Hi, the field course needs its own small drone, and I'd like you to design it: a quadcopter with a body grown from mycelium. Students fly over marsh, and every term one is lost. Most of what we can't find should rot, so at least half the weight of the structure must be compostable. Motors, propellers, cell and electronics don't count in that. We need 20 a year.

With its propellers on, it has to fit a compartment of our field case, 150 x 150 mm and 35 mm deep, and weigh no more than 60 g ready to fly. I want six minutes of hover per charge at about 13 W. With the cell half spent it should still lift 1.4 times its own weight. Our chargers only take single 3.7 V lithium cells, and our handsets work at 2.4 GHz. Students must be able to swap the cell by hand, and we never charge lithium inside anything that burns. They fly on dry days only. Beginners will drop it from half a metre onto grass, any way up. When a body breaks or a motor dies, we want to open it with hand tools and use the rest again.

Aim for 150 euros of parts each. It will be made in our own teaching workshop, which grows mycelium composite. There is money for two growing moulds and none for plastic moulds, and one technician puts them together.

The designer's answer:

**1. Loads from the marsh and the field case**

- Energy: 13 W for 0.1 h is 1.3 Wh, or 350 mAh at 3.7 V. Hover takes 13 / 3.7 = 3.5 A.
- Mass: I start from a nominal 45 g, but the pieces add up to more. Bought parts are 33.6 g, shells about 11.6 g, nylon pieces 4 g, board and foam 3 g, leads and solder 2 g. That is 54 g, and I size everything for it.
- Drop: 0.054 kg x 9.81 x 0.5 m = 0.26 J. Stopped over 10 mm, that averages 26 N, possibly all on one foot or one motor shaft. A springy stop peaks at about twice that.

**2. Propellers as large as the case sensibly allows**

Four 56 mm propellers stand on an 80 mm square, so they sweep 136 mm.

- 40 mm propellers would make a smaller drone. At equal thrust the ideal power rises as 1/diameter, so 13 W becomes about 18 W and six minutes becomes 4.3.
- 70 mm propellers would fill the 150 mm exactly, with no slack. They would also blow on 12 mm of each side of the 34 mm centre band, where the 56 mm ones cover 5 mm.

Diagonal rotors turn the same way, so the board can steer yaw separately from roll.

**3. Direct drive, with the motors sunk into the feet**

A coreless 8 x 20 mm motor turns each propeller directly. At 45,000 rpm on 3.7 V it gives 0.79 mN m per ampere, less about 0.1 mN m of friction. All four axes are alike:

| Condition | Motor current | Torque |
|---|---|---|
| Hover | 1.1 A | 0.8 mN m |
| Rated | 1.8 A | 1.3 mN m |
| Full throttle | 2 A | 1.5 mN m |

Hover needs no gearbox, which also serves the 150 euros. The drivers chop the supply in hover, so the cell gives 3.5 A while the motors take 4.4 A. Full throttle exceeds the rating, so it is for bursts; the board's program has to limit them to a time found in a heat test. The motor's own sleeve bearings carry the rotor.

Standing on top of the body, a 20 mm can would overrun the 35 mm depth. I put the can's front 8 mm above the seam and its rear 12 mm below, inside the foot. The hub cap then ends 29.6 mm above the ground.

**4. Two grown halves, tied together**

A body grown in one piece would have to grow round the electronics, and they could not be used again. Two half shells need two growing moulds, which is what the budget allows. Walls have 4 degrees of draft to leave the moulds, and the outer edges are rounded at R5. The frame is 16 mm thick when closed, the band 17 mm.

The composite is too weak for screw threads, and glue would prevent repair. Eight 2.5 mm cable ties go round the rails and necks instead. The upper shell is the same after half a turn, so it cannot be fitted the wrong way round.

**5. Keeping a hard motor in a soft body**

A can pressed straight into the composite would work loose, so each sits in a nylon holder. Its ring, 26.5 mm across, is trapped between the shells, and two arms run out under the ties.

- **Torque:** stalled on a full cell, a motor draws 4.2 V / 0.68 ohm = 6.2 A and gives at most 4.9 mN m. One arm's grip, 19.5 mm from the axis, would take 0.25 N.
- **Thrust:** about 0.31 N at full throttle, which seats the can against the holder's lip.
- **Knocks:** the legs grip the can with about 14 N (estimated), less than the 26 N of a drop on the shaft. A 1 x 10 mm steel pin under the can takes the rest. Even with all 26 N on it, each leg sees 13 N / (1 x 1 mm) = 13 MPa, or 26 at the peak, and printed PA12 yields only at about 45.
- **Cooling:** downwash passes between the legs and leaves through a 10.6 mm hole in the sole. The wall of that hole stands about 0.5 mm off the pin's ends, so the pin cannot slide out of the legs.

Moulded holders would need tooling. At 80 a year I have one holder, the same at all four corners, printed in PA12.

**6. A cell that never charges inside the body**

Between the shells the cell would be walled in by material that burns, and the body would have to be opened for each charge. I hang it under the band in a nylon tray, open at the front. A tape tab on the pouch pulls it out forward past a sprung catch, as the tray leaves a finger too little room to push from behind. The feet reach 15 mm below the seam and the tray 13.5 mm, which leaves 1.5 mm under the tray.

A flat drop stopped over 10 mm uses up that 1.5 mm, and stubble could pierce the pouch through an open floor and start a fire. So the floor is closed, 0.8 mm thick, with only a 0.6 mm slot on each side of the catch's tongue. All 26 N on one 2 mm stem would shear it with 26 N / (3.14 x 2 x 0.8 mm) = 5 MPa, or 10 at the peak, and printed PA12 stands over 20. Whether a stem dents the pouch through the floor is for the drop test. The tray is still open for 13 mm between its rear stops, and at its side windows where they show below the band. A stem can reach the pouch there, so both must be barred. At the open front the protection board covers only part of the pouch, so the latch has to shield the rest.

**7. Board, leads and aerial**

- The 66 x 22 mm board is taped on the tray's flange, under a 4 mm deep room in the upper shell. Two hatches below air the motor drivers.
- Full throttle draws 4 x 2 = 8 A. The cell gives 35 x 0.35 = 12 A, its protection board passes 10 A and its plug carries 9 A. This plug pair is the only switch, and hangs under the front end, outside the rotor discs.
- Motor leads run up the foot, through a grip under the holder's arm and along the neck to 6.5 A plugs.
- The aerial is a quarter wave at 2.4 GHz, 300 / 2.4 / 4 = 31 mm, laid along one rib.

**Making**

- Shells: mycelium composite, a light grown foam; grown in trays, pre-dried, pressed hot to size.
- Holders: PA12, powder printed; pin hole drilled and reamed, motor seat reamed.
- Tray: PA12, powder printed flange up, so its catch bends along the layers.
- Board: four-layer FR4 with parts placed. Aerial: bent copper wire.
- Board tapes and cell pad: cut from foam tape.
- Bought: motors, propellers with caps, pins, cell, tape for its tab, connectors, ties.

**Assembly**

1. Stick pad and tapes on the tray; set it in the lower shell.
2. Stick down the board with its sockets and aerial; bed the aerial in silicone.
3. Push a holder over each motor, fit its pin, and set the drive in its pod. Plug in the leads.
4. Close the upper shell and draw the eight ties tight.
5. Stand each motor's rear cap on a post through the sole and push on the propeller. The push is about 35 N; on the sole's 41 mm² it would mean 0.85 MPa.
6. Stick the tab on the cell, its free end folded on itself. Slide in the cell and plug it in.

For repair, lever off the propellers and cut the ties. The upper shell then lifts off, and a motor comes out with its holder.

**Check against the brief**

| Target | Verdict |
|---|---|
| Half the structure compostable | Met by estimate: 11.6 of 17.6 g, 66 % |
| 150 x 150 x 35 mm | Met: 136 x 136 x 29.6 mm |
| 60 g | Open: 54 g by estimate leaves 6 g for the longer cell, the latch, the tray's bars and the wider soles; to be weighed |
| Six minutes of hover | Missed in use: 0.35 Ah / 3.5 A is 6.0 min to a flat cell, 4.8 min with a fifth kept back. A longer cell must hold over 0.35 / 0.8 = 0.44 Ah; as its weight costs power, its size, the 60 g and the lift have to be worked out anew |
| 13 W | To be tested |
| Lift of 1.4 times weight, cell half spent | To be tested: 4 x 27 g, less a fifth lost on the body, is 86 g, or 1.6 times |
| Single 3.7 V cell, 2.4 GHz | Met for voltage and band. Which protocol do the handsets speak, and which plug do the chargers take? Receiver and BT2.0 plug have to match |
| Cell swapped by hand, charged outside | Met by layout; pull of about 3 N, and later the latch, to be tested |
| Drop from 0.5 m | Missed nose first, where the catch is too weak; open on tail and sides until the tray is barred, and on the feet until the soles are widened; other ways up to be tested, flat on stubble too |
| Opened with hand tools, parts reused | Met by layout; ties, board tapes and silicone are renewed |
| Two growing moulds, no plastic moulds | Met for these, missed for the dies that press the shells to size, which come on top and are not costed. Can the course pay for them, or should metal growing moulds press too? |
| 150 euros | Not costed, so each part has to be priced; printed nylon, one holder for all corners and stock motors and ties serve it |
| Own workshop, 20 a year, one technician | Open: the first build has to be timed. Does the workshop have a hot press and a powder printer, or must that work be ordered? |

Weak spots that stay open:

- The sole's rim is only 1.2 mm wide and is cut through by the slot for the leads, so a hard landing may crush it and press the motor leads, 0.4 mm above the sole, on the ground. The sole has to be widened and the leads raised.
- A 26 N knock on a shaft puts up to 0.27 MPa on the composite under a holder's ring. It also passes through the crimp of the motor's rear cap, which has to be tested. The composite's crushing strength is to be measured, and the ring widened if the peak of 0.54 MPa is too much.
- The shells are uncoated and take up water. Dry days don't rule out a wet landing, so the weight and softness it brings are to be tested, and a compostable coat added if they matter.
- The moulds' allowance for shrinkage has to be corrected after the first lot.

**A lithium cell that can slide out**

A nose-first stop over 10 mm loads the catch with 4.7 N, or about 9 at the peak, against about 3 N, so the cell may slide out. It needs a latch that a finger opens first, sized for the longer cell. The tray goes down through a bay that ends level with the cell's front, which leaves no room for a finger's lip. Bay, tray and latch have to be worked out together with that cell.

The model that follows doesn't have the longer cell, the latch, the tray's bars, the wider soles or the raised leads yet. The latch, the bars, the leads and the drop tests hold up its release; the cell's length, the soles and the answer on the dies hold up the moulds too.

design.py (build123d, millimetres) builds the pieces and their assembly, and ends with product, the parts list, where each made piece names the folder of its shop programs. Its other words: bodies: what moves as one, the first standing still; joins: how the copies of a body hold; joints: a tree, each at 0 in the pose drawn; flexible: thin and springy; cables: drawn only; order: each copy with the way it comes from, and how far; show: about six seconds of the product at work; in_place: wound, tied or threaded where it sits; yearly: how many are made in a year; spec: the ratings, loads, sizes and flows of such a product; drives: what moves each axis; balances: it walks, flies, swims or balances.

FILE: design.py
"""Quadcopter with a chassis of two grown mycelium shells, tied round four coreless drives and a flight board; one cell slides in underneath."""

import functools
import math

from build123d import *


# Layout. Heights are measured from the seam between the shells, and the red side (-x) is the front.
PITCH = 80
POD_AT = PITCH / 2
DRAFT = 4
SLOPE = math.tan(math.radians(DRAFT))

# Shells, outside
BODY = 89  # over the rails, and over the band's ends
RAIL_W = 12  # rails, necks and ribs
RAIL_AT = (BODY - RAIL_W) / 2
BAND_W = 34
POD_D = 27
POD_BLEND = 12  # where a pod flares into rail and neck
POD_BULGE = 15.5  # radius of a pod's flank in its window
BULGE_BLEND = 5
WINDOW_R_RAIL, WINDOW_R_BAND = 7, 3
SHELL_H = 8
BAND_H = 9  # the upper shell's band stands a little above the frame
BAND_FLAT, BAND_RUN_OUT = 12, 24  # half widths between which it falls to the frame
EDGE_R = 5
OPENING_D, OPENING_R = 12, 0.8
SEAM_GAP, SEAM_RELIEF = 0.8, 1.2  # the gap at the rim: its height and its depth
POD_GAP, POD_GAP_R = 1.6, 17  # the pods close on the holders' flanges
FOOT_H, SOLE_D, FOOT_INSET = 15, 13, 0.2  # the lower pods are the feet
SEAM_Z = FOOT_H

# Shells, inside. The upper shell is the same when turned half round, so it fits either way.
ROOM_L, ROOM_W, ROOM_H, ROOM_R, ROOM_CORNER = 79, 24, 4, 2, 2.5  # room for the board in the upper shell
SEAT_PLAY, SEAT_R = 0.4, 0.3  # seat for the tray's flange: its play a side
BAY_L, BAY_W = 33.4, 23.4  # opening for the tray in the lower shell
BAY_TOP = 5  # ceiling of the groove under the band: the cell slides in and out at its front
HATCH_X, HATCH_L, HATCH_W = 28.5, 7, 18  # openings that air the motor drivers; the rear one shows the programming pads and the lamp
CHANNEL_W, CHANNEL_H, CHANNEL_R, CHANNEL_CORNER = 5, 3, 1, 2  # channels in rails, necks and the upper ribs
NECK_CHANNEL_END = 12.5  # from the middle, in the lower shell
BOWL_D, BOWL_H, BOWL_R = 19, 10.5, 6.5  # air space round the motor in each foot
DOME_H = 4.5  # the same in each upper pod
OUTLET_D = 10.6  # at the sole: lets the cooling air out, and shuts the keeper pin in
OUTLET_SLOT_L, OUTLET_SLOT_W = 8, 2.6  # beside it, for the leads' bend

# Coreless motor 8 x 20, driving its propeller directly
MOTOR_D, MOTOR_L = 8, 20
MOTOR_NOSE_D, MOTOR_NOSE_H = 3, 0.5
MOTOR_CAP_IN = 0.4  # the rear cap lies inside the can's rim
SHAFT_D, SHAFT_OUT, SHAFT_IN = 1, 5, 17
MOTOR_Z = 8  # the can's front face
MOTOR_LEADS_AT = MOTOR_D / 5  # from the axis, in the rear cap
MOTOR_RPM, MOTOR_NM, MOTOR_STALL_NM = 30000, 0.0013, 0.0042  # estimates: full throttle, torque at the motor's usual 1.8 A, and stalled at 5.4 A

# Motor holder: a cup on four springy legs, which spokes join to a ring between the shells
HOLDER_D, HOLDER_SHOULDER = 10.6, 7
HOLDER_TOP_D, HOLDER_LIP, HOLDER_TOP_R = 9.8, 1, 1
HOLDER_EYE_D = 4.4
HOLDER_BORE = MOTOR_D - 0.2  # only the legs grip the can, so a thumb pushes it in and it stays tight when warm
HOLDER_LEAD_IN, HOLDER_LEAD_L = 0.4, 1.5  # taper for the can, at the long legs' ends
RELIEF_D, RELIEF_H = 8.2, 4.5  # frees the closed cup and the legs' roots from the can
LEG_W, LEG_TOP, LEG_D = 3, 5.5, 10.1  # the downwash passes between the legs, along the bare can
SHORT_LEG, LONG_LEG = 2, 14.2  # below the seam; the long pair carries the keeper pin
PIN_D, PIN_L, PIN_END, PIN_PLAY = 1, 10, 0.1, 0.1  # ISO 2338 pin under the can's rim, which takes knocks on the shaft
PIN_TURN = -45  # from the holder's +x arm
PIN_Z = MOTOR_Z - MOTOR_L - PIN_PLAY - PIN_D / 2
PILOT_D, PILOT_Z = 12.2, 5  # noses on the legs centre the upper shell's opening
FLANGE_D, FLANGE_W, SPOKE_W = 26.5, 1.2, 2  # ring that spreads the motor's load over the pod
ARM_ROOT, ARM_L, ARM_W, ARM_RIB = 12, 21, 4.2, 1.2  # arms in the channels, out to the ties
ARM_BITE = 0.5  # rib and grip sink into the shells, which takes up the scatter of print and mould
SPIKE_D, SPIKE_TIP, SPIKE_H, SPIKE_AT = 1.8, 0.9, 0.8, 11  # do the same on the outer spokes
GRIP_L, GRIP_W = 3, 1.8  # groove for the motor leads
LEAD_IN = 0.3

# Push-on propeller 56 mm, two blades, for a 1 mm shaft
PROP_D = 56
HUB_D, HUB_TOP_D, HUB_H, HUB_R = 5.8, 4.9, 3.8, 0.6
HUB_RECESS_D, HUB_RECESS_H = 3.2, 0.6
HUB_Z = 10
HUB_NECK_D, HUB_NECK_H = 3.2, 1.1  # reaches into the holder's eye
HUB_BORE, HUB_GRIP = SHAFT_D - 0.05, 1.5  # the usual push-on bore for a 1 mm shaft, as a tight land above a sliding guide
CAP_D, CAP_H, CAP_R, CAP_DIMPLE = 2.4, 1.6, 0.7, 0.8  # bright cap in the hub, above the shaft's end
CAP_SKIRT = 0.8  # moulded into the hub
CAP_Z = MOTOR_Z + SHAFT_OUT  # it stops on the shaft's end, and lets the propeller on only the right way up
CAMBER, TRAILING_EDGE = 0.05, 0.1
BLADE = [  # radius, chord, blade angle, thickness, height above the hub's underside
    (1.8, 3.2, 32, 1.6, 1.8),
    (3.4, 4.3, 31, 1.3, 1.9),
    (5.4, 6.3, 28, 0.9, 2),
    (9, 7.6, 24, 0.65, 2.1),
    (14, 7.1, 19, 0.5, 2.1),
    (20, 5.9, 14, 0.4, 2.1),
    (24.5, 4.6, 11, 0.35, 2.1),
    (27, 3.6, 10, 0.3, 2.1),
    (PROP_D / 2, 2.5, 10, 0.3, 2.1),
]

# Cable tie 2.5 x 100
TIE_W, TIE_T = 2.5, 1
TIE_HEAD_L, TIE_HEAD_W, TIE_HEAD_H = 5, 4.7, 3.6
TIE_HEAD_TURN = 30  # from straight below
TIE_AT = 21.5
TIE_BITE = 0.3  # drawn tight, it sinks into the shells

# Cell: it hangs in the open air under the band, and slides out to the front for charging
CELL_L, CELL_W, CELL_T, CELL_X = 31.5, 20, 7, -1  # pouch cell 702030
CELL_HEAD_L, CELL_HEAD_W, CELL_HEAD_T = 4.5, 18.5, 4  # taped protection board
CELL_PLAY, CELL_SWELL = 0.5, 0.7  # beside the pouch, and above it
CELL_Z = -BAY_TOP - CELL_SWELL - CELL_T
POUCH_FRONT, POUCH_REAR = CELL_X - CELL_L / 2 + CELL_HEAD_L, CELL_X + CELL_L / 2
POUCH_X = (POUCH_FRONT + POUCH_REAR) / 2
PAD_L, PAD_W, PAD_T, PAD_R, PAD_SQUEEZE = 6, 16, 3, 1, 0.75  # presses the cell on the tray's floor
PAD_Z = CELL_Z + CELL_T - PAD_SQUEEZE
TAB_L, TAB_W, TAB_T, TAB_R, TAB_OUT, TAB_Y = 20, 10, 0.1, 1, 12, 3  # tape on the pouch that pulls the cell out; it reaches forward over the head, beside the leads
TAB_X = POUCH_FRONT - TAB_OUT + TAB_L / 2

# Cell tray: a flange between the shells that carries the board, and a cage below it. In a hard landing its floor meets the ground.
TRAY_L, TRAY_W, TRAY_T, TRAY_CORNER = 44, 28, 0.8, 2  # the flange
TRAY_WALL, TRAY_R = 0.8, 1  # the cage's wall and inside radius
POST_W, RUNNER_H = 3, 2  # three posts a side, on low walls beside the cell
STOP_W, STOP_H = 4, 5.5  # corner stops behind the cell
TONGUE_W, TONGUE_ROOT, TONGUE_GAP = 6, 0, 0.6  # sprung tongue in the floor, the x of its root, and the slots beside it
CATCH_H, CATCH_PLAY, CATCH_BACK, CATCH_LEAD = 0.8, 0.3, 60, 25  # catch before the pouch's shoulder, and its two slopes

# Flight board, taped on the tray
TAPE_L, TAPE_W, TAPE_T, TAPE_R, TAPE_AT = 5, 20, 0.5, 1, 19.5  # on the flange's two ends
BOARD_L, BOARD_W, BOARD_T, BOARD_R = 66, 22, 0.8, 1
BOARD_Z = TAPE_T
PARTS_Z = BOARD_Z + BOARD_T

# Wire aerial: up from the board, over its edge, and down to the seam of the near rib, where it is bedded in the lower shell
AERIAL_D, AERIAL_R, AERIAL_HOLE = 0.5, 0.75, 0.7
AERIAL_Y, AERIAL_RISE, AERIAL_OUT, AERIAL_DIP = -8.8, 1.6, 4.5, 45
AERIAL_L = 31  # a quarter wave at 2.4 GHz
AERIAL_SLANT = (BOARD_Z + AERIAL_RISE) / math.sin(math.radians(AERIAL_DIP))
AERIAL_LEGS = [AERIAL_RISE, AERIAL_OUT, AERIAL_SLANT, AERIAL_L - AERIAL_RISE - AERIAL_OUT - AERIAL_SLANT]

# Sockets and their plugs: body, origin to mouth, pocket, plug's grip, pins, solder tails, side nails
MOTOR_SOCKET = dict(w=7.95, l=7.6, h=2, mouth=4.2, pocket=(5.2, 5, 1.1), grip=(6, 1.5, 2), pitch=2, pin=0.4, tail=0.6, nail=(0.6, 2.9, 1.6))  # Molex Pico-Lock 2.0
CELL_SOCKET = dict(w=6, l=6, h=3.6, mouth=4.4, pocket=(4.6, 4.6, 2.2), grip=(6, 5, 3.6), pitch=2, pin=1, tail=None, nail=None)  # BT2.0, on leads; pitch and pins are the type's, the housing is estimated
MOTOR_SOCKET_X, MOTOR_SOCKET_Y = 28.5, 5.2
CELL_SOCKET_X, CELL_SOCKET_Y, CELL_SOCKET_Z = -38, 5.5, -13.5  # the pair hangs on its leads under the band's front end, outside the rotors' discs
KEY_H, PLUG_GRIP = 0.2, 0.04  # polarising key, and the friction lock's interference
MOTOR_WIRE, CELL_WIRE = 0.8, 1.3  # over the insulation: thin-walled 26 and 22 AWG

# The board's supply leads loop through the far window on the red side
PIGTAIL_X, PIGTAIL_OUT = -14, 22
PIGTAIL_Y, PIGTAIL_HOLE = 7.2, 1  # plated holes in the board
PIGTAIL_GRIP_W, PIGTAIL_GRIP_H, PIGTAIL_SQUEEZE = 5.2, 2, 0.1  # grooved block on the tray, shut by the upper shell

# Rotors: name, side in x, side in y, hand (1 turns anticlockwise seen from above), blade angle at rest.
ROTORS = [("front left", -1, -1, 1, -29), ("rear left", 1, -1, -1, 31), ("rear right", 1, 1, 1, -26), ("front right", -1, 1, -1, 27)]

ON_BASE = (Align.CENTER, Align.CENTER, Align.MIN)
PIN_AXIS = Location((0, 0, PIN_Z), (0, 0, PIN_TURN)) * Rot(0, 90, 0)  # in the holder


def corners(sketch, x, y):
    """The sketch's corners at x, y and at their mirror images."""
    return [v for v in sketch.vertices() if abs(abs(v.X) - x) < 0.01 and abs(abs(v.Y) - y) < 0.01]


def pods():
    return GridLocations(PITCH, PITCH, 2, 2)


def hatches():
    return GridLocations(2 * HATCH_X, 1, 2, 1)


@functools.cache
def outline():
    """The square frame with a pod at each corner."""
    with BuildSketch() as plan:
        Rectangle(BODY, BODY)
        with pods():
            Circle(POD_D / 2)
        flank = POD_AT - math.sqrt((POD_D / 2) ** 2 - (BODY / 2 - POD_AT) ** 2)
        fillet(corners(plan, flank, BODY / 2) + corners(plan, BODY / 2, flank), POD_BLEND)
    return plan.sketch


@functools.cache
def windows():
    """Four windows between band, ribs, rails and necks."""
    inside = BODY / 2 - RAIL_W
    with BuildSketch() as plan:
        Rectangle(2 * inside, 2 * inside)
        Rectangle(BODY, BAND_W, mode=Mode.SUBTRACT)
        Rectangle(RAIL_W, BODY, mode=Mode.SUBTRACT)
        with pods():
            Circle(POD_BULGE, mode=Mode.SUBTRACT)
        flank = POD_AT - math.sqrt(POD_BULGE**2 - (POD_AT - inside) ** 2)
        fillet(corners(plan, flank, inside) + corners(plan, inside, flank), BULGE_BLEND)
        fillet(corners(plan, RAIL_W / 2, inside), WINDOW_R_RAIL)
        fillet(corners(plan, RAIL_W / 2, BAND_W / 2) + corners(plan, inside, BAND_W / 2), WINDOW_R_BAND)
    return plan.sketch


def opening(plan):
    """A way from the seam down through the lower shell, widening downward."""
    with BuildPart() as way:
        extrude(plan, amount=SHELL_H + 1, dir=(0, 0, -1))
        draft([f for f in way.faces() if abs(f.normal_at().Z) < 0.5], Plane.XY, DRAFT)
    return way.part


def underside_openings():
    """The groove along the band, the tray's bay in its middle, and the two hatches"""
    with BuildSketch() as groove:
        Rectangle(BODY + RAIL_W, BAY_W)
    with BuildSketch() as hatch:
        RectangleRounded(HATCH_L, HATCH_W, ROOM_CORNER)
    with BuildPart() as openings:
        add(opening(groove.sketch))
        with BuildSketch(Plane.XZ):  # the webs that stay above the groove
            Polygon((-BODY, 0), (-BODY, -BAY_TOP), (-BAY_L / 2 - BAY_TOP * SLOPE, -BAY_TOP), (-BAY_L / 2, 0), align=None)
            mirror(about=Plane.YZ)
        extrude(amount=BAND_W, both=True, mode=Mode.SUBTRACT)
        way = opening(hatch.sketch)
        with hatches():
            add(way)
    return openings.part


@functools.cache
def skin(side):
    """The outside of the upper (1) or lower (-1) shell, from its rim on."""
    rim = Plane.XY.offset(side * SEAM_GAP / 2)
    height = (BAND_H + 1 if side > 0 else SHELL_H) - SEAM_GAP / 2
    with BuildPart() as body:
        with BuildSketch(rim):
            add(outline())
            add(windows(), mode=Mode.SUBTRACT)
        extrude(amount=side * height)
        draft([f for f in body.faces() if abs(f.normal_at().Z) < 0.5], Plane(rim.origin, z_dir=(0, 0, side)), DRAFT)
        if side > 0:
            with BuildSketch(Plane.YZ):  # the band's crown
                with BuildLine():
                    Polyline((-BAND_RUN_OUT, SHELL_H), (-BODY, SHELL_H), (-BODY, 2 * BAND_H), (BODY, 2 * BAND_H), (BODY, SHELL_H), (BAND_RUN_OUT, SHELL_H))
                    Line((-BAND_FLAT, BAND_H), (BAND_FLAT, BAND_H))
                    for way in (1, -1):
                        Spline((way * BAND_FLAT, BAND_H), (way * BAND_RUN_OUT, SHELL_H), tangents=((way, 0), (way, 0)))
                make_face()
            extrude(amount=BODY, both=True, mode=Mode.SUBTRACT)
        crown = [f for f in body.faces() if side * f.normal_at().Z > 0.9]
        walls = [e for f in body.faces() if abs(f.normal_at().Z) < 0.5 for e in f.edges()]
        fillet([e for f in crown for e in f.edges() if e in walls], EDGE_R)
        if side > 0:
            with Locations(rim), pods():  # motor openings
                Cone(OPENING_D / 2, OPENING_D / 2 + height * SLOPE, height, align=ON_BASE, mode=Mode.SUBTRACT)
            fillet([e for e in body.edges().filter_by(GeomType.CIRCLE) if abs(e.arc_center.Z - SHELL_H) < 0.01 and e.is_closed], OPENING_R)
        else:
            with BuildPart(mode=Mode.PRIVATE) as foot:
                root, sole = (POD_D / 2 - FOOT_INSET - POD_GAP * SLOPE, -POD_GAP), (SOLE_D / 2, -FOOT_H)
                with BuildSketch(Plane.XZ):
                    with BuildLine():
                        TangentArc(root, sole, tangent=(-SLOPE, -1))
                        Polyline(sole, (0, -FOOT_H), (0, -POD_GAP), root)
                    make_face()
                revolve(axis=Axis.Z)
            with pods():
                add(foot.part)
            add(underside_openings(), mode=Mode.SUBTRACT)
    return body.part


def hollow(plan, depth, radius):
    """A drafted pocket with a rounded floor, from the seam to depth (negative in the lower shell)."""
    with BuildPart() as pocket:
        extrude(plan, amount=depth, dir=(0, 0, 1))
        draft([f for f in pocket.faces() if abs(f.normal_at().Z) < 0.5], Plane((0, 0, 0), z_dir=(0, 0, depth)), DRAFT)
        fillet(pocket.faces().sort_by(Axis.Z)[-1 if depth > 0 else 0].edges(), radius)
    return pocket.part


@functools.cache
def land(side):
    """The face on which a shell closes on the other, set back from its rim."""
    with BuildPart() as plate:
        with BuildSketch():
            add(outline())
            add(windows(), mode=Mode.SUBTRACT)
            offset(amount=-SEAM_RELIEF)
            if side < 0:
                with hatches():
                    RectangleRounded(HATCH_L + SEAM_RELIEF, HATCH_W + SEAM_RELIEF, ROOM_CORNER, mode=Mode.SUBTRACT)
        extrude(amount=side * SEAM_GAP / 2, dir=(0, 0, 1))
    return plate.part


def lead_way(sx, sy):
    """On a motor's axis at the seam, with x aimed at the grip in the neck."""
    aim = math.degrees(math.atan2(-sy * (ARM_L - GRIP_L), sx * (RAIL_AT - POD_AT)))
    return Location((sx * POD_AT, sy * POD_AT, 0), (0, 0, aim))


def motor_well():
    """Bowl and air outlet of one foot, with the slot for the leads toward +x."""
    depth, spread = FOOT_H + 2 * CHANNEL_R, FOOT_H * SLOPE
    with BuildSketch() as slot:
        SlotOverall(OUTLET_SLOT_L + spread, OUTLET_SLOT_W + 2 * spread, align=(Align.MIN, Align.CENTER))
    with BuildPart() as well:
        with BuildSketch(Plane.YZ) as section:
            floor, outlet = BOWL_D / 2 - BOWL_H * SLOPE, OUTLET_D / 2 + spread
            Polygon((0, 0), (0, -BOWL_H), (floor, -BOWL_H), (BOWL_D / 2, 0), align=None)
            fillet(corners(section, floor, BOWL_H), BOWL_R)
            Polygon((0, 0), (0, -depth), (outlet - depth * SLOPE, -depth), (outlet, 0), align=None)
        revolve(axis=Axis.Z)
        add(hollow(slot.sketch, -depth, CHANNEL_R / 2))
    return well.part


@functools.cache
def hollows(side):
    """All that the mould's lid presses into a shell from the seam"""
    with BuildSketch() as channels:
        RectangleRounded(2 * RAIL_AT + CHANNEL_W, 2 * RAIL_AT + CHANNEL_W, CHANNEL_CORNER)
        if side > 0:
            with GridLocations(RAIL_AT, 1, 2, 1):
                RectangleRounded(RAIL_AT - CHANNEL_W, 2 * RAIL_AT - CHANNEL_W, CHANNEL_CORNER, mode=Mode.SUBTRACT)
        else:
            RectangleRounded(2 * RAIL_AT - CHANNEL_W, 2 * RAIL_AT - CHANNEL_W, CHANNEL_CORNER, mode=Mode.SUBTRACT)
            Rectangle(BODY, 2 * NECK_CHANNEL_END, mode=Mode.SUBTRACT)
            fillet([v for v in channels.vertices() if abs(abs(v.Y) - NECK_CHANNEL_END) < 0.01], CHANNEL_CORNER)
    with BuildSketch() as room:
        RectangleRounded(ROOM_L, ROOM_W, ROOM_CORNER)
    with BuildSketch() as seat:
        RectangleRounded(TRAY_L + 2 * SEAT_PLAY, TRAY_W + 2 * SEAT_PLAY, TRAY_CORNER)
    with BuildSketch() as notch:
        with Locations((PIGTAIL_X, BAND_W / 2 - ROOM_R)):
            RectangleRounded(PIGTAIL_GRIP_W + 2 * SEAT_PLAY, RAIL_W, CHANNEL_R)
    with BuildSketch() as pod_room:
        Circle(BOWL_D / 2)
    well, dome = motor_well(), hollow(pod_room.sketch, DOME_H, ROOM_R)
    with BuildPart() as lid:
        for plan in channels.faces():
            add(hollow(plan, side * CHANNEL_H, CHANNEL_R))
        with Locations((0, 0, side * POD_GAP / 4)), pods():
            Cylinder(POD_GAP_R, POD_GAP / 2)
        if side > 0:
            add(hollow(room.sketch, ROOM_H, ROOM_R))
            with pods():
                add(dome)
        else:
            add(hollow(seat.sketch, -TRAY_T, SEAT_R))
            add(hollow(notch.sketch, -PIGTAIL_GRIP_H, SEAT_R))
            with Locations([lead_way(sx, sy) for _, sx, sy, _, _ in ROTORS]):
                add(well)
    return lid.part


def half_shell(side):
    with BuildPart() as shell:
        add(skin(side))
        add(land(side))
        add(hollows(side), mode=Mode.SUBTRACT)
    return shell.part


def make_upper_shell():
    return half_shell(1)


def make_lower_shell():
    return half_shell(-1)


def spike():
    Cone(SPIKE_D / 2, SPIKE_TIP / 2, SPIKE_H, align=ON_BASE)


def make_motor_holder():
    """Origin on the motor's axis at the seam; the arms point to +x and +y, and the legs stand between them."""
    top, flange = MOTOR_Z + HOLDER_LIP, POD_GAP / 2
    leg, pilot, ring = LEG_D / 2, PILOT_D / 2, FLANGE_D / 2 - FLANGE_W
    with BuildPart() as holder:
        with BuildSketch(Plane.XZ) as section:
            Polygon(
                (0, -LONG_LEG), (leg - LEAD_IN, -LONG_LEG), (leg, LEAD_IN - LONG_LEG), (leg, PILOT_Z - 1.5), (pilot, PILOT_Z - 0.5), (pilot, PILOT_Z), (HOLDER_D / 2, LEG_TOP),
                (HOLDER_D / 2, HOLDER_SHOULDER - LEAD_IN), (HOLDER_TOP_D / 2, HOLDER_SHOULDER), (HOLDER_TOP_D / 2, top), (0, top), align=None)
            fillet(corners(section, HOLDER_TOP_D / 2, top), HOLDER_TOP_R)
        revolve(axis=Axis.Z)
        with BuildSketch(Plane.XY.offset(LEG_TOP)):  # four vents, which leave the legs
            Circle(ring)
            for turn in (PIN_TURN, PIN_TURN + 90):
                Rectangle(FLANGE_D, LEG_W, rotation=turn, mode=Mode.SUBTRACT)
        extrude(amount=-LEG_TOP - LONG_LEG, mode=Mode.SUBTRACT)
        with BuildSketch(Plane.XY.offset(-SHORT_LEG)):
            Rectangle(FLANGE_D, LEG_W + 1, rotation=PIN_TURN + 90)
        extrude(amount=-LONG_LEG, mode=Mode.SUBTRACT)
        with BuildSketch():
            Circle(FLANGE_D / 2)
            Circle(ring, mode=Mode.SUBTRACT)
            for turn in (PIN_TURN, PIN_TURN + 90):
                Rectangle(FLANGE_D - FLANGE_W, SPOKE_W, rotation=turn)
        extrude(amount=flange, both=True)
        for face in (Plane.XY, -Plane.XY):
            with PolarLocations(SPIKE_AT, 3, PIN_TURN + 180, 270), Locations(face.offset(flange)):
                spike()
        with BuildPart(mode=Mode.PRIVATE) as arm:
            beside, reach = POD_AT - RAIL_AT, CHANNEL_H + ARM_BITE
            with BuildSketch(Plane.XZ.offset(-beside)):
                Polygon((ARM_ROOT, -flange), (ARM_L, -flange), (ARM_L, reach), (ARM_L - GRIP_L, reach), (ARM_ROOT, flange), align=None)
            extrude(amount=ARM_RIB / 2, both=True)
            with Locations((ARM_L - GRIP_L / 2, beside, -reach)):
                Box(GRIP_L, ARM_W, reach, align=ON_BASE)
                Box(GRIP_L, GRIP_W, reach - flange, align=ON_BASE, mode=Mode.SUBTRACT)
            chamfer(arm.edges().filter_by(Axis.X).group_by(Axis.Z)[0], LEAD_IN)
        add(arm.part)
        add(arm.part.mirror(Plane((0, 0, 0), z_dir=(1, -1, 0))))
        with Locations((0, 0, -LONG_LEG)):
            Cylinder(HOLDER_BORE / 2, LONG_LEG + MOTOR_Z, align=ON_BASE, mode=Mode.SUBTRACT)
            Cone(HOLDER_BORE / 2 + HOLDER_LEAD_IN, HOLDER_BORE / 2, HOLDER_LEAD_L, align=ON_BASE, mode=Mode.SUBTRACT)
        with Locations((0, 0, MOTOR_Z - RELIEF_H)):
            Cylinder(RELIEF_D / 2, RELIEF_H, align=ON_BASE, mode=Mode.SUBTRACT)
        Cylinder(HOLDER_EYE_D / 2, top, align=ON_BASE, mode=Mode.SUBTRACT)
        with Locations(PIN_AXIS):
            Cylinder(PIN_D / 2, OPENING_D, mode=Mode.SUBTRACT)
    return holder.part


def make_keeper_pin():
    with BuildPart() as pin:
        Cylinder(PIN_D / 2, PIN_L, align=ON_BASE)
        chamfer(pin.edges().filter_by(GeomType.CIRCLE), PIN_END)
    return pin.part


def make_motor_can():
    """Origin on the front face."""
    with BuildPart() as can:
        with Locations((0, 0, -MOTOR_L)):
            Cylinder(MOTOR_D / 2, MOTOR_L, align=ON_BASE)
            fillet(can.edges().group_by(Axis.Z)[-1], 0.4)
            Cylinder(MOTOR_D / 2 - 0.5, MOTOR_CAP_IN, align=ON_BASE, mode=Mode.SUBTRACT)
        Cylinder(MOTOR_NOSE_D / 2, MOTOR_NOSE_H, align=ON_BASE)
        with PolarLocations(MOTOR_D * 0.3, 3, 90):
            Hole(0.35, 0.6)  # vent dimples
        with Locations((0, 0, MOTOR_NOSE_H)):
            Hole(SHAFT_D / 2 + 0.03, MOTOR_L - 1.5)
    return can.part


def make_motor_shaft():
    with BuildPart() as shaft:
        with Locations((0, 0, -SHAFT_IN)):
            Cylinder(SHAFT_D / 2, SHAFT_IN + SHAFT_OUT, align=ON_BASE)
        chamfer(shaft.edges().group_by(Axis.Z)[-1], 0.1)
    return shaft.part


def aerofoil(chord, thick):
    """Upper and lower side of a cambered blade section, from the trailing edge round the nose at +x and back."""
    points = []
    for k in range(-8, 9):
        t = 1 - math.cos(k * math.pi / 16)  # share of the chord behind the nose
        half = thick / 2 * 2.6 * math.sqrt(t) * (1 - t) + TRAILING_EDGE / 2 * t
        points.append((chord * (0.5 - t), 4 * CAMBER * chord * t * (1 - t) - math.copysign(half, k)))
    return points


@functools.cache
def make_anticlockwise_propeller():
    """Two aerofoil blades on a hub, origin under the hub."""
    with BuildPart() as blade:
        for radius, chord, angle, thick, height in BLADE:
            with BuildSketch(Plane.YZ.offset(radius) * Location((0, height), angle)):
                with BuildLine():
                    side = Spline(aerofoil(chord, thick))
                    Line(side @ 1, side @ 0)
                make_face()
        loft()
    seat = CAP_Z - CAP_SKIRT - HUB_Z
    with BuildPart() as prop:
        Cone(HUB_D / 2, HUB_TOP_D / 2, HUB_H, align=ON_BASE)
        fillet(prop.edges().group_by(Axis.Z)[-1], HUB_R)
        with PolarLocations(0, 2):
            add(blade.part)
        with Locations((0, 0, -HUB_NECK_H)):
            Cylinder(HUB_NECK_D / 2, HUB_NECK_H, align=ON_BASE)
            Cylinder(HUB_BORE / 2, HUB_NECK_H + HUB_H, align=ON_BASE, mode=Mode.SUBTRACT)
            Cylinder(SHAFT_D / 2, HUB_NECK_H + seat - HUB_GRIP, align=ON_BASE, mode=Mode.SUBTRACT)
            Cone(SHAFT_D / 2 + LEAD_IN, SHAFT_D / 2, LEAD_IN, align=ON_BASE, mode=Mode.SUBTRACT)
        with Locations((0, 0, HUB_H)):
            CounterBoreHole(CAP_D / 2, HUB_RECESS_D / 2, HUB_RECESS_H, HUB_H - seat)
    return prop.part


def make_hub_cap():
    """Origin on the shaft's end."""
    with BuildPart() as cap:
        with Locations((0, 0, -CAP_SKIRT)):
            Cylinder(CAP_D / 2, CAP_SKIRT + CAP_H, align=ON_BASE)
            fillet(cap.edges().group_by(Axis.Z)[-1], CAP_R)
            Cylinder(SHAFT_D / 2 + 0.03, CAP_SKIRT, align=ON_BASE, mode=Mode.SUBTRACT)
        with Locations((0, 0, CAP_H - CAP_DIMPLE / 2)):
            Cone(0, CAP_DIMPLE / 2, CAP_DIMPLE / 2, align=ON_BASE, mode=Mode.SUBTRACT)
    return cap.part


def make_clockwise_propeller():
    with BuildPart() as prop:
        add(make_anticlockwise_propeller())
        mirror(about=Plane.XZ, mode=Mode.REPLACE)
    return prop.part


def make_cable_tie():
    """Closed round a rail that runs along x, the head underneath toward +y and the tail cut flush."""
    high = SHELL_H - TIE_BITE
    wide = RAIL_W / 2 - TIE_BITE
    with BuildPart() as tie:
        with BuildSketch(Plane.YZ):
            RectangleRounded(2 * (wide + TIE_T), 2 * (high + TIE_T), EDGE_R + TIE_T)
            RectangleRounded(2 * wide, 2 * high, EDGE_R, mode=Mode.SUBTRACT)
        extrude(amount=TIE_W / 2, both=True)
        fillet([e for f in tie.faces().filter_by(Axis.X) for e in f.outer_wire().edges()], TIE_T / 4)
        with BuildPart(mode=Mode.PRIVATE) as head:
            with Locations((0, 0, -EDGE_R - TIE_BITE - TIE_HEAD_H)):
                Box(TIE_HEAD_W, TIE_HEAD_L, TIE_HEAD_H, align=ON_BASE)
                fillet(head.edges().filter_by(Axis.Z), TIE_HEAD_L / 5)
                fillet(head.faces().sort_by(Axis.Z)[0].edges(), TIE_T / 3)
                Box(TIE_W + 0.6, 2 * TIE_T, TIE_HEAD_H - TIE_T, align=ON_BASE, mode=Mode.SUBTRACT)  # slot for the tail
                Box(TIE_W, TIE_T, TIE_HEAD_H - TIE_T, align=ON_BASE)
        with Locations(Location((0, wide - EDGE_R, EDGE_R - high), (TIE_HEAD_TURN, 0, 0))):
            add(head.part)
    return tie.part


def pigtail_places(y):
    return Locations([(PIGTAIL_X + way * CELL_SOCKET["pitch"] / 2, y) for way in (-1, 1)])


def make_cell_tray():
    """Origin on the flange's top, at the seam; the cell goes in from -x"""
    inside, outside = CELL_W + 2 * CELL_PLAY, CELL_W + 2 * (CELL_PLAY + TRAY_WALL)
    bottom, front, rear = CELL_Z - TRAY_WALL, POUCH_FRONT, POUCH_REAR + CELL_PLAY + TRAY_WALL
    window = (rear - front - 3 * POST_W) / 2
    heel = POUCH_FRONT - CATCH_PLAY
    crest = heel - CATCH_H / math.tan(math.radians(CATCH_BACK))
    toe = crest - LEAD_IN - CATCH_H / math.tan(math.radians(CATCH_LEAD))
    hanging, standing = (Align.CENTER, Align.MAX), (Align.CENTER, Align.MIN)
    with BuildPart() as tray:
        with BuildSketch(Plane.YZ.offset(front)) as cage:
            Rectangle(outside, -bottom, align=hanging)
            fillet(cage.vertices().group_by(Axis.Y)[0], TRAY_R + TRAY_WALL)
        extrude(amount=rear - front)
        with BuildSketch(Plane.YZ.offset(front)) as pocket:
            Rectangle(inside, -CELL_Z, align=hanging)
            fillet(pocket.vertices().group_by(Axis.Y)[0], TRAY_R)
        extrude(amount=rear - front - TRAY_WALL, mode=Mode.SUBTRACT)
        chamfer([e for e in tray.faces().sort_by(Axis.X)[0].edges() if e.center().Z < -TRAY_T and abs(e.center().Y) < inside / 2 + 0.01 and e.center().Z > CELL_Z - 0.01], LEAD_IN)
        with BuildSketch(Plane.YZ.offset(rear)):  # leaves the corner stops of the rear wall
            Rectangle(inside - 2 * STOP_W, -bottom, align=hanging)
            Rectangle(inside, -CELL_Z - STOP_H, align=hanging)
        extrude(amount=-TRAY_WALL, mode=Mode.SUBTRACT)
        with BuildSketch(Plane.XZ):  # side windows
            with Locations(((front + rear) / 2, CELL_Z + RUNNER_H)), GridLocations(window + POST_W, 1, 2, 1):
                RectangleRounded(window, -TRAY_T - CELL_Z - RUNNER_H, CHANNEL_R, align=standing)
        extrude(amount=outside, both=True, mode=Mode.SUBTRACT)
        with BuildSketch(Plane.XY.offset(bottom)):  # the floor is closed against stubble, but for the tongue's room
            with Locations((TONGUE_ROOT, 0)):
                Rectangle(TRAY_L, TONGUE_W + 2 * TONGUE_GAP, align=(Align.MAX, Align.CENTER))
        extrude(amount=TRAY_WALL, mode=Mode.SUBTRACT)
        with BuildSketch(Plane.XZ):  # tongue and catch
            Polygon((toe, bottom), (TONGUE_ROOT, bottom), (TONGUE_ROOT, CELL_Z), (heel, CELL_Z), (crest, CELL_Z + CATCH_H), (crest - LEAD_IN, CELL_Z + CATCH_H), (toe, CELL_Z), align=None)
        extrude(amount=TONGUE_W / 2, both=True)
        with BuildSketch(Plane.XY.offset(PAD_Z + PAD_T)):  # bridge for the pad
            with Locations((POUCH_X, 0)):
                Rectangle(PAD_L, outside)
        extrude(amount=TRAY_WALL)
        with BuildSketch():
            RectangleRounded(TRAY_L, TRAY_W, TRAY_CORNER)
            Rectangle(2 * TAPE_AT - TAPE_L, inside, mode=Mode.SUBTRACT)
        extrude(amount=-TRAY_T)
        with GridLocations(2 * TAPE_AT, TRAY_W - SPIKE_D - LEAD_IN, 2, 2):
            spike()
        with BuildSketch():  # grip for the supply leads
            with Locations((PIGTAIL_X, TRAY_W / 2)):
                Rectangle(PIGTAIL_GRIP_W, (TRAY_W - inside) / 2, align=hanging)
        extrude(amount=-PIGTAIL_GRIP_H)
        with BuildSketch():
            with pigtail_places(TRAY_W / 2):
                Rectangle(CELL_WIRE - PIGTAIL_SQUEEZE, RAIL_W)
        extrude(amount=PIGTAIL_SQUEEZE - CELL_WIRE, mode=Mode.SUBTRACT)
    return tray.part


def make_flight_board():
    with BuildPart() as board:
        with BuildSketch():
            RectangleRounded(BOARD_L, BOARD_W, BOARD_R)
            with Locations((0, AERIAL_Y)):
                Circle(AERIAL_HOLE / 2, mode=Mode.SUBTRACT)
            with pigtail_places(PIGTAIL_Y):
                Circle(PIGTAIL_HOLE / 2, mode=Mode.SUBTRACT)
        extrude(amount=BOARD_T)
    return board.part


def make_aerial():
    """Origin at the end that stands in the board's hole."""
    rise, out, slant, rib = AERIAL_LEGS
    landing = out + slant * math.cos(math.radians(AERIAL_DIP))
    with BuildPart() as aerial:
        with BuildLine() as path:
            FilletPolyline((0, 0, 0), (0, 0, rise), (0, -out, rise), (0, -landing, -BOARD_Z), (0, -landing - rib, -BOARD_Z), radius=AERIAL_R)
        with BuildSketch():
            Circle(AERIAL_D / 2)
        sweep(path=path.wire())
    return aerial.part


def cut_sheet(length, width, radius, thickness):
    with BuildPart() as piece:
        with BuildSketch():
            RectangleRounded(length, width, radius)
        extrude(amount=thickness)
    return piece.part


def make_board_tape():
    return cut_sheet(TAPE_L, TAPE_W, TAPE_R, TAPE_T)


def make_cell_pad():
    return cut_sheet(PAD_L, PAD_W, PAD_R, PAD_T)


def make_cell_tab():
    return cut_sheet(TAB_L, TAB_W, TAB_R, TAB_T)


def make_cell():
    """Origin under the middle of pouch and head; the head is at -x."""
    with BuildPart() as cell:
        with Locations((CELL_HEAD_L / 2, 0, 0)):
            Box(CELL_L - CELL_HEAD_L, CELL_W, CELL_T, align=ON_BASE)
        fillet(cell.edges().filter_by(Axis.X), CELL_T / 5)
        fillet(cell.faces().sort_by(Axis.X)[-1].edges(), CELL_T / 10)
    return cell.part


def make_cell_head():
    with BuildPart() as head:
        with Locations(((CELL_HEAD_L - CELL_L) / 2, 0, CELL_T / 2)):
            Box(CELL_HEAD_L, CELL_HEAD_W, CELL_HEAD_T)
        fillet(head.faces().sort_by(Axis.X)[0].edges(), 0.5)
    return head.part


def socket(w, l, h, mouth, pocket, grip, pitch, pin, tail, nail):
    """Origin on the underside, at the footprint's origin; the mouth faces -y."""
    front = (Align.CENTER, Align.MIN, Align.CENTER)
    with BuildPart() as body:
        with Locations((0, -mouth, h / 2)):
            Box(w, l, h, align=front)
            Box(*pocket, align=front, mode=Mode.SUBTRACT)
            chamfer(body.faces().sort_by(Axis.Y)[0].inner_wires()[0].edges(), LEAD_IN)
            with Locations((0, 0, pocket[2] / 2)):  # keyway
                Box(pitch / 2, pocket[1], 2 * KEY_H, align=front, mode=Mode.SUBTRACT)
            with Locations((0, pocket[1] / 3, 0)), GridLocations(pitch, 1, 2, 1):
                Box(pin, pocket[1] * 2 / 3, pin, align=front)
        if nail:  # soldered on the board's surface
            with Locations((0, l - mouth + tail / 2, 0)), GridLocations(pitch, 1, 2, 1):
                Box(pin, tail, pin, align=ON_BASE)
            with Locations((0, nail[1] / 2 - mouth + pin, 0)), GridLocations(w + nail[0], 1, 2, 1):
                Box(*nail, align=ON_BASE)
    return body.part


def plug(w, l, h, mouth, pocket, grip, pitch, pin, tail, nail):
    """As it sits in its socket, with the socket's origin."""
    front = (Align.CENTER, Align.MIN, Align.CENTER)
    with BuildPart() as body:
        with Locations((0, -mouth, h / 2)):
            Box(pocket[0] + PLUG_GRIP, pocket[1], pocket[2], align=front)
            chamfer(body.faces().sort_by(Axis.Y)[-1].edges(), LEAD_IN)
            with Locations((0, 0, pocket[2] / 2)):  # key
                Box(pitch / 2 - 0.1, pocket[1] - LEAD_IN, 2 * KEY_H - 0.1, align=front)
            Box(*grip, align=(Align.CENTER, Align.MAX, Align.CENTER))
            with Locations((0, pocket[1] / 4, 0)), GridLocations(pitch, 1, 2, 1):
                Box(pin, pocket[1], pin, align=front, mode=Mode.SUBTRACT)
    return body.part


def make_motor_socket():
    return socket(**MOTOR_SOCKET)


def make_motor_plug():
    return plug(**MOTOR_SOCKET)


def make_cell_socket():
    return socket(**CELL_SOCKET)


def make_cell_plug():
    return plug(**CELL_SOCKET)


def at(x, y, z, turn=0):
    """A place in the product, z above the seam."""
    return Location((x, y, SEAM_Z + z), (0, 0, turn))


def on_rotor(k, z):
    _, sx, sy, _, angle = ROTORS[k]
    return at(sx * POD_AT, sy * POD_AT, z, angle)

HOLDER_PLACES = [at(sx * POD_AT, sy * POD_AT, 0, 90 * k) for k, (_, sx, sy, _, _) in enumerate(ROTORS)]
MOTOR_SOCKET_PLACES = [at(sx * MOTOR_SOCKET_X, sy * MOTOR_SOCKET_Y, PARTS_Z, 90 * sx) for _, sx, sy, _, _ in ROTORS]
CELL_SOCKET_PLACE = at(CELL_SOCKET_X, CELL_SOCKET_Y, CELL_SOCKET_Z)
TIE_PLACES = [at(sx * TIE_AT, sy * RAIL_AT, 0) for _, sx, sy, _, _ in ROTORS] + [at(sx * RAIL_AT, sy * TIE_AT, 0, -90 * sx) for _, sx, sy, _, _ in ROTORS]

if __name__ == "__main__":
    holder, can, shaft, pin, cap, tie = make_motor_holder(), make_motor_can(), make_motor_shaft(), make_keeper_pin(), make_hub_cap(), make_cable_tie()
    anticlockwise, clockwise = make_anticlockwise_propeller(), make_clockwise_propeller()
    motor_socket, motor_plug, tape = make_motor_socket(), make_motor_plug(), make_board_tape()
    assembly = Compound(children=[
        at(0, 0, 0) * make_lower_shell(),  # Lower shell-1
        at(0, 0, 0) * make_upper_shell(),  # Upper shell-1
        *[place * holder for place in HOLDER_PLACES],  # Motor holder
        *[on_rotor(k, MOTOR_Z) * can for k in range(4)],  # Motor can
        *[on_rotor(k, MOTOR_Z) * shaft for k in range(4)],  # Motor shaft
        *[place * PIN_AXIS * Pos(0, 0, -PIN_L / 2) * pin for place in HOLDER_PLACES],  # Keeper pin
        on_rotor(0, HUB_Z) * anticlockwise,  # Red anticlockwise propeller-1
        on_rotor(1, HUB_Z) * clockwise,  # Dark clockwise propeller-1
        on_rotor(2, HUB_Z) * anticlockwise,  # Dark anticlockwise propeller-1
        on_rotor(3, HUB_Z) * clockwise,  # Red clockwise propeller-1
        *[on_rotor(k, CAP_Z) * cap for k in range(4)],  # Hub cap
        *[place * tie for place in TIE_PLACES],  # Cable tie
        at(0, 0, 0) * make_cell_tray(),  # Cell tray-1
        *[at(x, 0, 0) * tape for x in (-TAPE_AT, TAPE_AT)],  # Board tape
        at(0, 0, BOARD_Z) * make_flight_board(),  # Flight board-1
        at(0, AERIAL_Y, BOARD_Z) * make_aerial(),  # Aerial-1
        *[place * motor_socket for place in MOTOR_SOCKET_PLACES],  # Motor socket
        *[place * motor_plug for place in MOTOR_SOCKET_PLACES],  # Motor plug
        CELL_SOCKET_PLACE * make_cell_socket(),  # Cell socket-1
        CELL_SOCKET_PLACE * make_cell_plug(),  # Cell plug-1
        at(POUCH_X, 0, PAD_Z) * make_cell_pad(),  # Cell pad-1
        at(CELL_X, 0, CELL_Z) * make_cell(),  # Cell-1
        at(CELL_X, 0, CELL_Z) * make_cell_head(),  # Cell head-1
        at(TAB_X, TAB_Y, CELL_Z + CELL_T) * make_cell_tab(),  # Cell tab-1
    ])


def wire(d, colour, *points):
    """A lead on the airframe through (x, y, z above the seam, direction)."""
    return {"d": d, "finish": f"{colour} plastic", "through": [["airframe", [x, y, SEAM_Z + z], list(way)] for x, y, z, way in points]}


def motor_leads(sx, sy, hand):
    """From the motor's rear cap round in the foot's slot, up the bowl, through the grip under the holder's arm and along the neck to the plug."""
    rear, plug_z = MOTOR_Z - MOTOR_L + MOTOR_CAP_IN, PARTS_Z + MOTOR_SOCKET["h"] / 2
    plug_x = MOTOR_SOCKET_X + MOTOR_SOCKET["mouth"] + MOTOR_SOCKET["grip"][1]
    grip_at, grip_z = ARM_L - GRIP_L - 1, -CHANNEL_H / 2
    bend, apart, inward = 3.2 * MOTOR_WIRE, MOTOR_WIRE / 2 + 0.03, (0, -sy, 0)
    way, rise, leads = Plane(lead_way(sx, sy)), OUTLET_SLOT_L - 1, []
    for pole, colour in zip((1, -1), ("red", "blue") if hand < 0 else ("white", "black")):
        outer = pole * sx * sy
        start = -outer * math.sqrt(MOTOR_LEADS_AT**2 - apart**2)  # on either side of the keeper pin
        x, y = RAIL_AT + outer * apart, MOTOR_SOCKET_Y - outer * MOTOR_SOCKET["pitch"] / 2
        in_foot = [
            (start, rear, -way.z_dir), (start + bend, rear - bend, way.x_dir), (rise - bend, rear - bend, way.x_dir),
            (rise, rear, way.z_dir), (rise, grip_z - bend, way.z_dir), (rise + bend, grip_z, way.x_dir)]
        leads.append(wire(
            MOTOR_WIRE, colour,
            *[(*way.from_local_coords((along, pole * apart, z)), heading) for along, z, heading in in_foot],
            (sx * x, sy * (POD_AT - grip_at), grip_z, inward),
            (sx * x, sy * (POD_AT - ARM_L), grip_z, inward),
            (sx * x, sy * (y + x - plug_x - 0.5), plug_z, inward),
            (sx * (plug_x + 0.5), sy * y, plug_z, (-sx, 0, 0)),
            (sx * plug_x, sy * y, plug_z, (-sx, 0, 0))))
    return leads


def supply_leads():
    """The board's pair runs through the tray's grip, round in the window and forward to the socket; the cell's pair runs from its head to the plug."""
    pitch, bend, pair_z = CELL_SOCKET["pitch"], 3.2 * CELL_WIRE, CELL_SOCKET_Z + CELL_SOCKET["h"] / 2
    socket_y = CELL_SOCKET_Y - CELL_SOCKET["mouth"] + CELL_SOCKET["l"]
    plug_y = CELL_SOCKET_Y - CELL_SOCKET["mouth"] - CELL_SOCKET["grip"][1]
    grip_z, loop_y = PIGTAIL_SQUEEZE - CELL_WIRE / 2, PIGTAIL_OUT - bend
    low, middle = grip_z - 2 * bend, bend + pitch / 2
    forward, near, leads = (-1, 0, 0), (0, -1, 0), []
    for way, colour in ((-1, "red"), (1, "black")):
        aside = way * pitch / 2
        x, pair_x = PIGTAIL_X + aside, CELL_SOCKET_X + aside
        leads.append(wire(
            CELL_WIRE, colour,
            (x, PIGTAIL_Y, BOARD_Z - CELL_WIRE / 2, (0, 1, 0)),
            (x, CELL_W / 2 + CELL_PLAY, grip_z, (0, 1, 0)),
            (x, loop_y, grip_z, (0, 1, 0)),
            (x, PIGTAIL_OUT, grip_z - bend, (0, 0, -1)),
            (x, loop_y, low, near),
            (PIGTAIL_X - middle, loop_y - middle - aside, low, forward),
            (CELL_SOCKET_X + middle, socket_y + 0.5 + middle - aside, pair_z, forward),
            (pair_x, socket_y + 0.5, pair_z, near),
            (pair_x, socket_y, pair_z, near)))
        leads.append(wire(
            CELL_WIRE, colour,
            (CELL_X - CELL_L / 2, aside - CELL_W / 4, CELL_Z + CELL_T / 2, forward),
            (CELL_SOCKET_X + middle, plug_y - 0.5 - middle + aside, pair_z, forward),
            (pair_x, plug_y - 0.5, pair_z, (0, 1, 0)),
            (pair_x, plug_y, pair_z, (0, 1, 0))))
    return leads


MOTOR = "coreless motor 8 x 20, shaft 1, 3.7 V, 45000 rpm"
PROPELLER = "push-on propellers 56 x 30 for a 1 mm shaft, moulded, with hub caps, a red and a dark one of each hand"
CELL = "lithium polymer pouch cell 702030, 3.7 V, 350 mAh, 35 C, with a 10 A protection board that has its own thermistor"
PROPELLERS = ["Red anticlockwise propeller-1", "Dark clockwise propeller-1", "Dark anticlockwise propeller-1", "Red clockwise propeller-1"]
TAPES = ["Board tape-1", "Board tape-2"]
FOUR = range(1, 5)
UP = [0, 0, 1]
RED, DARK = "#cc1424 plastic", "#34494f plastic"


def spin(*turns):
    """Where the four rotors stand after so many turns, each in its own sense."""
    return {name: hand * 360 * n for (name, _, _, hand, _), n in zip(ROTORS, turns)}


product = {
    "name": "Mycelium quadcopter",
    "yearly": 20,
    "pieces": {
        "Upper shell": {"folder": "upper_shell", "material": "foam", "finish": "#e2ddc6 foam"},
        "Lower shell": {"folder": "lower_shell", "material": "foam", "finish": "#e2ddc6 foam"},
        "Motor holder": {"folder": "motor_holder", "material": "PA12", "finish": "black plastic"},
        "Cell tray": {"folder": "cell_tray", "material": "PA12", "finish": "white plastic"},
        "Flight board": {"folder": "flight_board", "material": "FR4", "finish": "green"},
        "Aerial": {"folder": "aerial", "material": "copper", "finish": "copper"},
        "Board tape": {"folder": "board_tape", "material": "foam", "finish": "black foam"},
        "Cell pad": {"folder": "cell_pad", "material": "foam", "finish": "black foam"},
        "Motor can": {"bought": MOTOR, "material": "steel, nickel plated", "finish": "nickel", "grams": 4.66},
        "Motor shaft": {"bought": MOTOR, "material": "stainless steel", "finish": "steel", "grams": 0.18},
        "Keeper pin": {"bought": "ISO2338 1x10"},
        "Red anticlockwise propeller": {"bought": PROPELLER, "material": "PP", "finish": RED, "grams": 0.2},
        "Dark anticlockwise propeller": {"bought": PROPELLER, "material": "PP", "finish": DARK, "grams": 0.2},
        "Red clockwise propeller": {"bought": PROPELLER, "material": "PP", "finish": RED, "grams": 0.2},
        "Dark clockwise propeller": {"bought": PROPELLER, "material": "PP", "finish": DARK, "grams": 0.2},
        "Hub cap": {"bought": PROPELLER, "material": "brass, nickel plated", "finish": "nickel", "grams": 0.08},
        "Cell": {"bought": CELL, "material": "foil pouch, lithium polymer", "finish": "silver foil", "grams": 8.8},
        "Cell head": {"bought": CELL, "material": "circuit board under polyimide tape", "finish": "#d9a514 plastic", "grams": 0.7},
        "Cell tab": {"bought": "polyimide tape, 10 mm wide", "material": "polyimide", "finish": "#d9a514 plastic", "grams": 0.03},
        "Motor socket": {"bought": "Molex Pico-Lock header 205338-0002, 2 poles, 2.0 mm, 6.5 A", "material": "LCP, gilt copper alloy", "finish": "black plastic", "grams": 0.2},
        "Motor plug": {"bought": "Molex Pico-Lock plug 205341-0002, 2 poles, 2.0 mm, 6.5 A", "material": "PBT, gilt copper alloy", "finish": "black plastic", "grams": 0.1},
        "Cell socket": {"bought": "BT2.0 socket, 2 poles, 2.0 mm, 9 A", "material": "nylon, gilt brass", "finish": "white plastic", "grams": 0.35},
        "Cell plug": {"bought": "BT2.0 plug, 2 poles, 2.0 mm, 9 A", "material": "nylon, gilt brass", "finish": "white plastic", "grams": 0.2},
        "Cable tie": {"bought": "cable tie 2.5 x 100, nylon, 80 N", "material": "pa66", "finish": "#f1f0e8 plastic", "grams": 0.2, "flexible": True},
    },
    "bodies": {
        "airframe": ["Lower shell-1"],
        **{f"{name} rotor": [f"Motor shaft-{k}", prop, f"Hub cap-{k}"] for k, (name, *_), prop in zip(FOUR, ROTORS, PROPELLERS)},
    },
    "joins": [
        *[[f"Motor can-{k}", f"Motor holder-{k}", "press"] for k in FOUR],  # and shut in between the holder's lip and the keeper pin
        *[[prop, f"Motor shaft-{k}", "press"] for k, prop in zip(FOUR, PROPELLERS)],
        *[[f"Cable tie-{k}", shell, "tie"] for k in range(1, len(TIE_PLACES) + 1) for shell in ("Lower shell-1", "Upper shell-1")],
        # The tapes stick on both faces, the pad on its upper one only
        *[[tape, other, "glue"] for tape in TAPES for other in ("Cell tray-1", "Flight board-1")],
        ["Cell pad-1", "Cell tray-1", "glue"],
        ["Cell-1", "Cell tray-1", "snap"],  # the catch lets go under a pull of about 3 N
        ["Cell head-1", "Cell-1", "glue"],  # welded to the tabs and taped on by the cell's maker
        ["Cell tab-1", "Cell-1", "glue"],
        *[[f"Motor socket-{k}", "Flight board-1", "solder"] for k in FOUR],
        ["Aerial-1", "Flight board-1", "solder"],
        ["Aerial-1", "Lower shell-1", "glue"],  # a bead of silicone along the rib
        # The plugs hold by their locks and sprung contacts, and pull out again
        *[[f"Motor plug-{k}", f"Motor socket-{k}", "press"] for k in FOUR],
        ["Cell plug-1", "Cell socket-1", "press"],
    ],
    "joints": [
        {"name": name, "type": "hinge", "on": "airframe", "moves": f"{name} rotor", "at": [sx * POD_AT, sy * POD_AT, SEAM_Z + MOTOR_Z], "axis": UP}
        for name, sx, sy, _, _ in ROTORS
    ],
    "drives": [
        {"joint": name, "by": [f"Motor can-{k}", f"Motor shaft-{k}"], "rated": MOTOR_NM, "peak": MOTOR_STALL_NM, "speed": 6 * MOTOR_RPM, "brake": False}
        for k, (name, *_) in zip(FOUR, ROTORS)
    ],
    "balances": True,
    # VBAT: the cell, 3.4 to 4.2 V, rated 12 A, through its leads, the 9 A plug and socket, the board's leads at J1 and the 10 A fuse F1 against shorts;
    #   3.5 A in hover, 8 A at full throttle. Cell, protection and leads have 0.06 ohm together.
    #   There is no switch: the plug pair under the band's front end is the hard stop, and the cell slides out to be charged.
    # +2V8: regulator U4 from VBAT, which stays above 3.2 V in flight; 40 mA for processor U1, inertial sensor U2 and receiver U3, all on the flight board.
    # Motors, 0.55 ohm each, take 1.1 A in hover, 2 A at full throttle and 6.2 A when stalled on a full cell. Each has its own leads, 6.5 A plug, 3 A fuse,
    #   low-side MOSFET with freewheel diode, and shunt, 0.07 ohm together: front left J2, F2, Q1, rear left J3, F3, Q2, rear right J4, F4, Q3, front right J5, F5, Q4.
    #   The processor reads the shunts and stops all motors when one takes over 3 A for 0.2 s; failing that, its fuse opens.
    # The receiver listens on the wire aerial. There are no brakes, encoders or fans.
    # The processor's program, which steers and also stops the motors on disarming, radio loss or a low cell, is loaded through the rear hatch and left out here
    # A dab of silicone fixes each pair of leads in its grip; it is not drawn
    "cables": [*[lead for _, sx, sy, hand, _ in ROTORS for lead in motor_leads(sx, sy, hand)], *supply_leads()],
    "order": [
        {"put": ["Lower shell-1"]},
        {"group": "tray", "steps": [
            {"put": ["Cell tray-1"]},
            {"put": ["Cell pad-1"], "path": [[0, 0, -1], [-30, 0, 0]]},
            {"put": TAPES, "from": UP, "travel": 10},
        ]},
        {"put": ["@tray"], "from": UP, "travel": 20},
        {"group": "electronics", "steps": [
            {"put": ["Flight board-1"]},
            {"put": [*[f"Motor socket-{k}" for k in FOUR], "Aerial-1"], "from": UP, "travel": 10},
        ]},
        {"put": ["@electronics"], "from": UP, "travel": 15},
        *[step for k, place in zip(FOUR, HOLDER_PLACES) for step in (
            {"group": f"drive {k}", "steps": [
                {"put": [f"Motor can-{k}", f"Motor shaft-{k}"]},
                {"put": [f"Motor holder-{k}"], "from": UP, "travel": 30},
                {"put": [f"Keeper pin-{k}"], "from": list(Plane(place * PIN_AXIS).z_dir), "travel": 12},
            ]},
            {"put": [f"@drive {k}"], "from": UP, "travel": 20},
        )],
        *[{"put": [f"Motor plug-{k}"], "path": [[sx * 6, 0, 0], [0, 0, 5]]} for k, (_, sx, *_) in zip(FOUR, ROTORS)],
        {"put": ["Upper shell-1"], "from": UP, "travel": 25},
        {"put": [f"Cable tie-{k}" for k in range(1, len(TIE_PLACES) + 1)], "in_place": "tied"},
        # While a propeller is pushed on, the motor's rear cap stands on a post through the sole, slotted for pin and leads, which spares the cap's crimp and the soft foot
        *[{"put": [prop, f"Hub cap-{k}"], "from": UP, "travel": 10} for k, prop in zip(FOUR, PROPELLERS)],
        {"group": "cell", "steps": [
            {"put": ["Cell-1", "Cell head-1"]},
            {"put": ["Cell tab-1"], "from": UP, "travel": 10},
        ]},
        {"put": ["@cell"], "from": [-1, 0, 0], "travel": 62},
        {"put": ["Cell plug-1"], "from": [0, 0, -1], "travel": 6},
        {"put": ["Cell socket-1"], "path": [[0, 5, 0], [0, 0, -6]]},
    ],
    "show": [
        {"move": spin(1, 1, 1, 1), "seconds": 1.2},
        {"move": spin(5, 5, 5, 5), "seconds": 1.5, "steady": True},
        {"move": spin(9, 7, 9, 7), "seconds": 1.1, "steady": True},
        {"move": spin(11, 11, 13, 9), "seconds": 1.1, "steady": True},
        {"move": spin(12, 12, 14, 10), "seconds": 1.1},
    ],
    # Worked out, not measured, for 54 g with wiring and a fifth of the thrust lost on the frame: it hovers at 22000 rpm on 13 W.
    # At full throttle a rotor gives 32 g at 30000 rpm on a full cell (3.6 V at the motor) and 27 g on a half-spent one (3.3 V): 1.9 and 1.6 times the weight.
    "spec": {"grams": 45, "volts": 3.7, "watts": 13, "run_hours": 0.1},
}
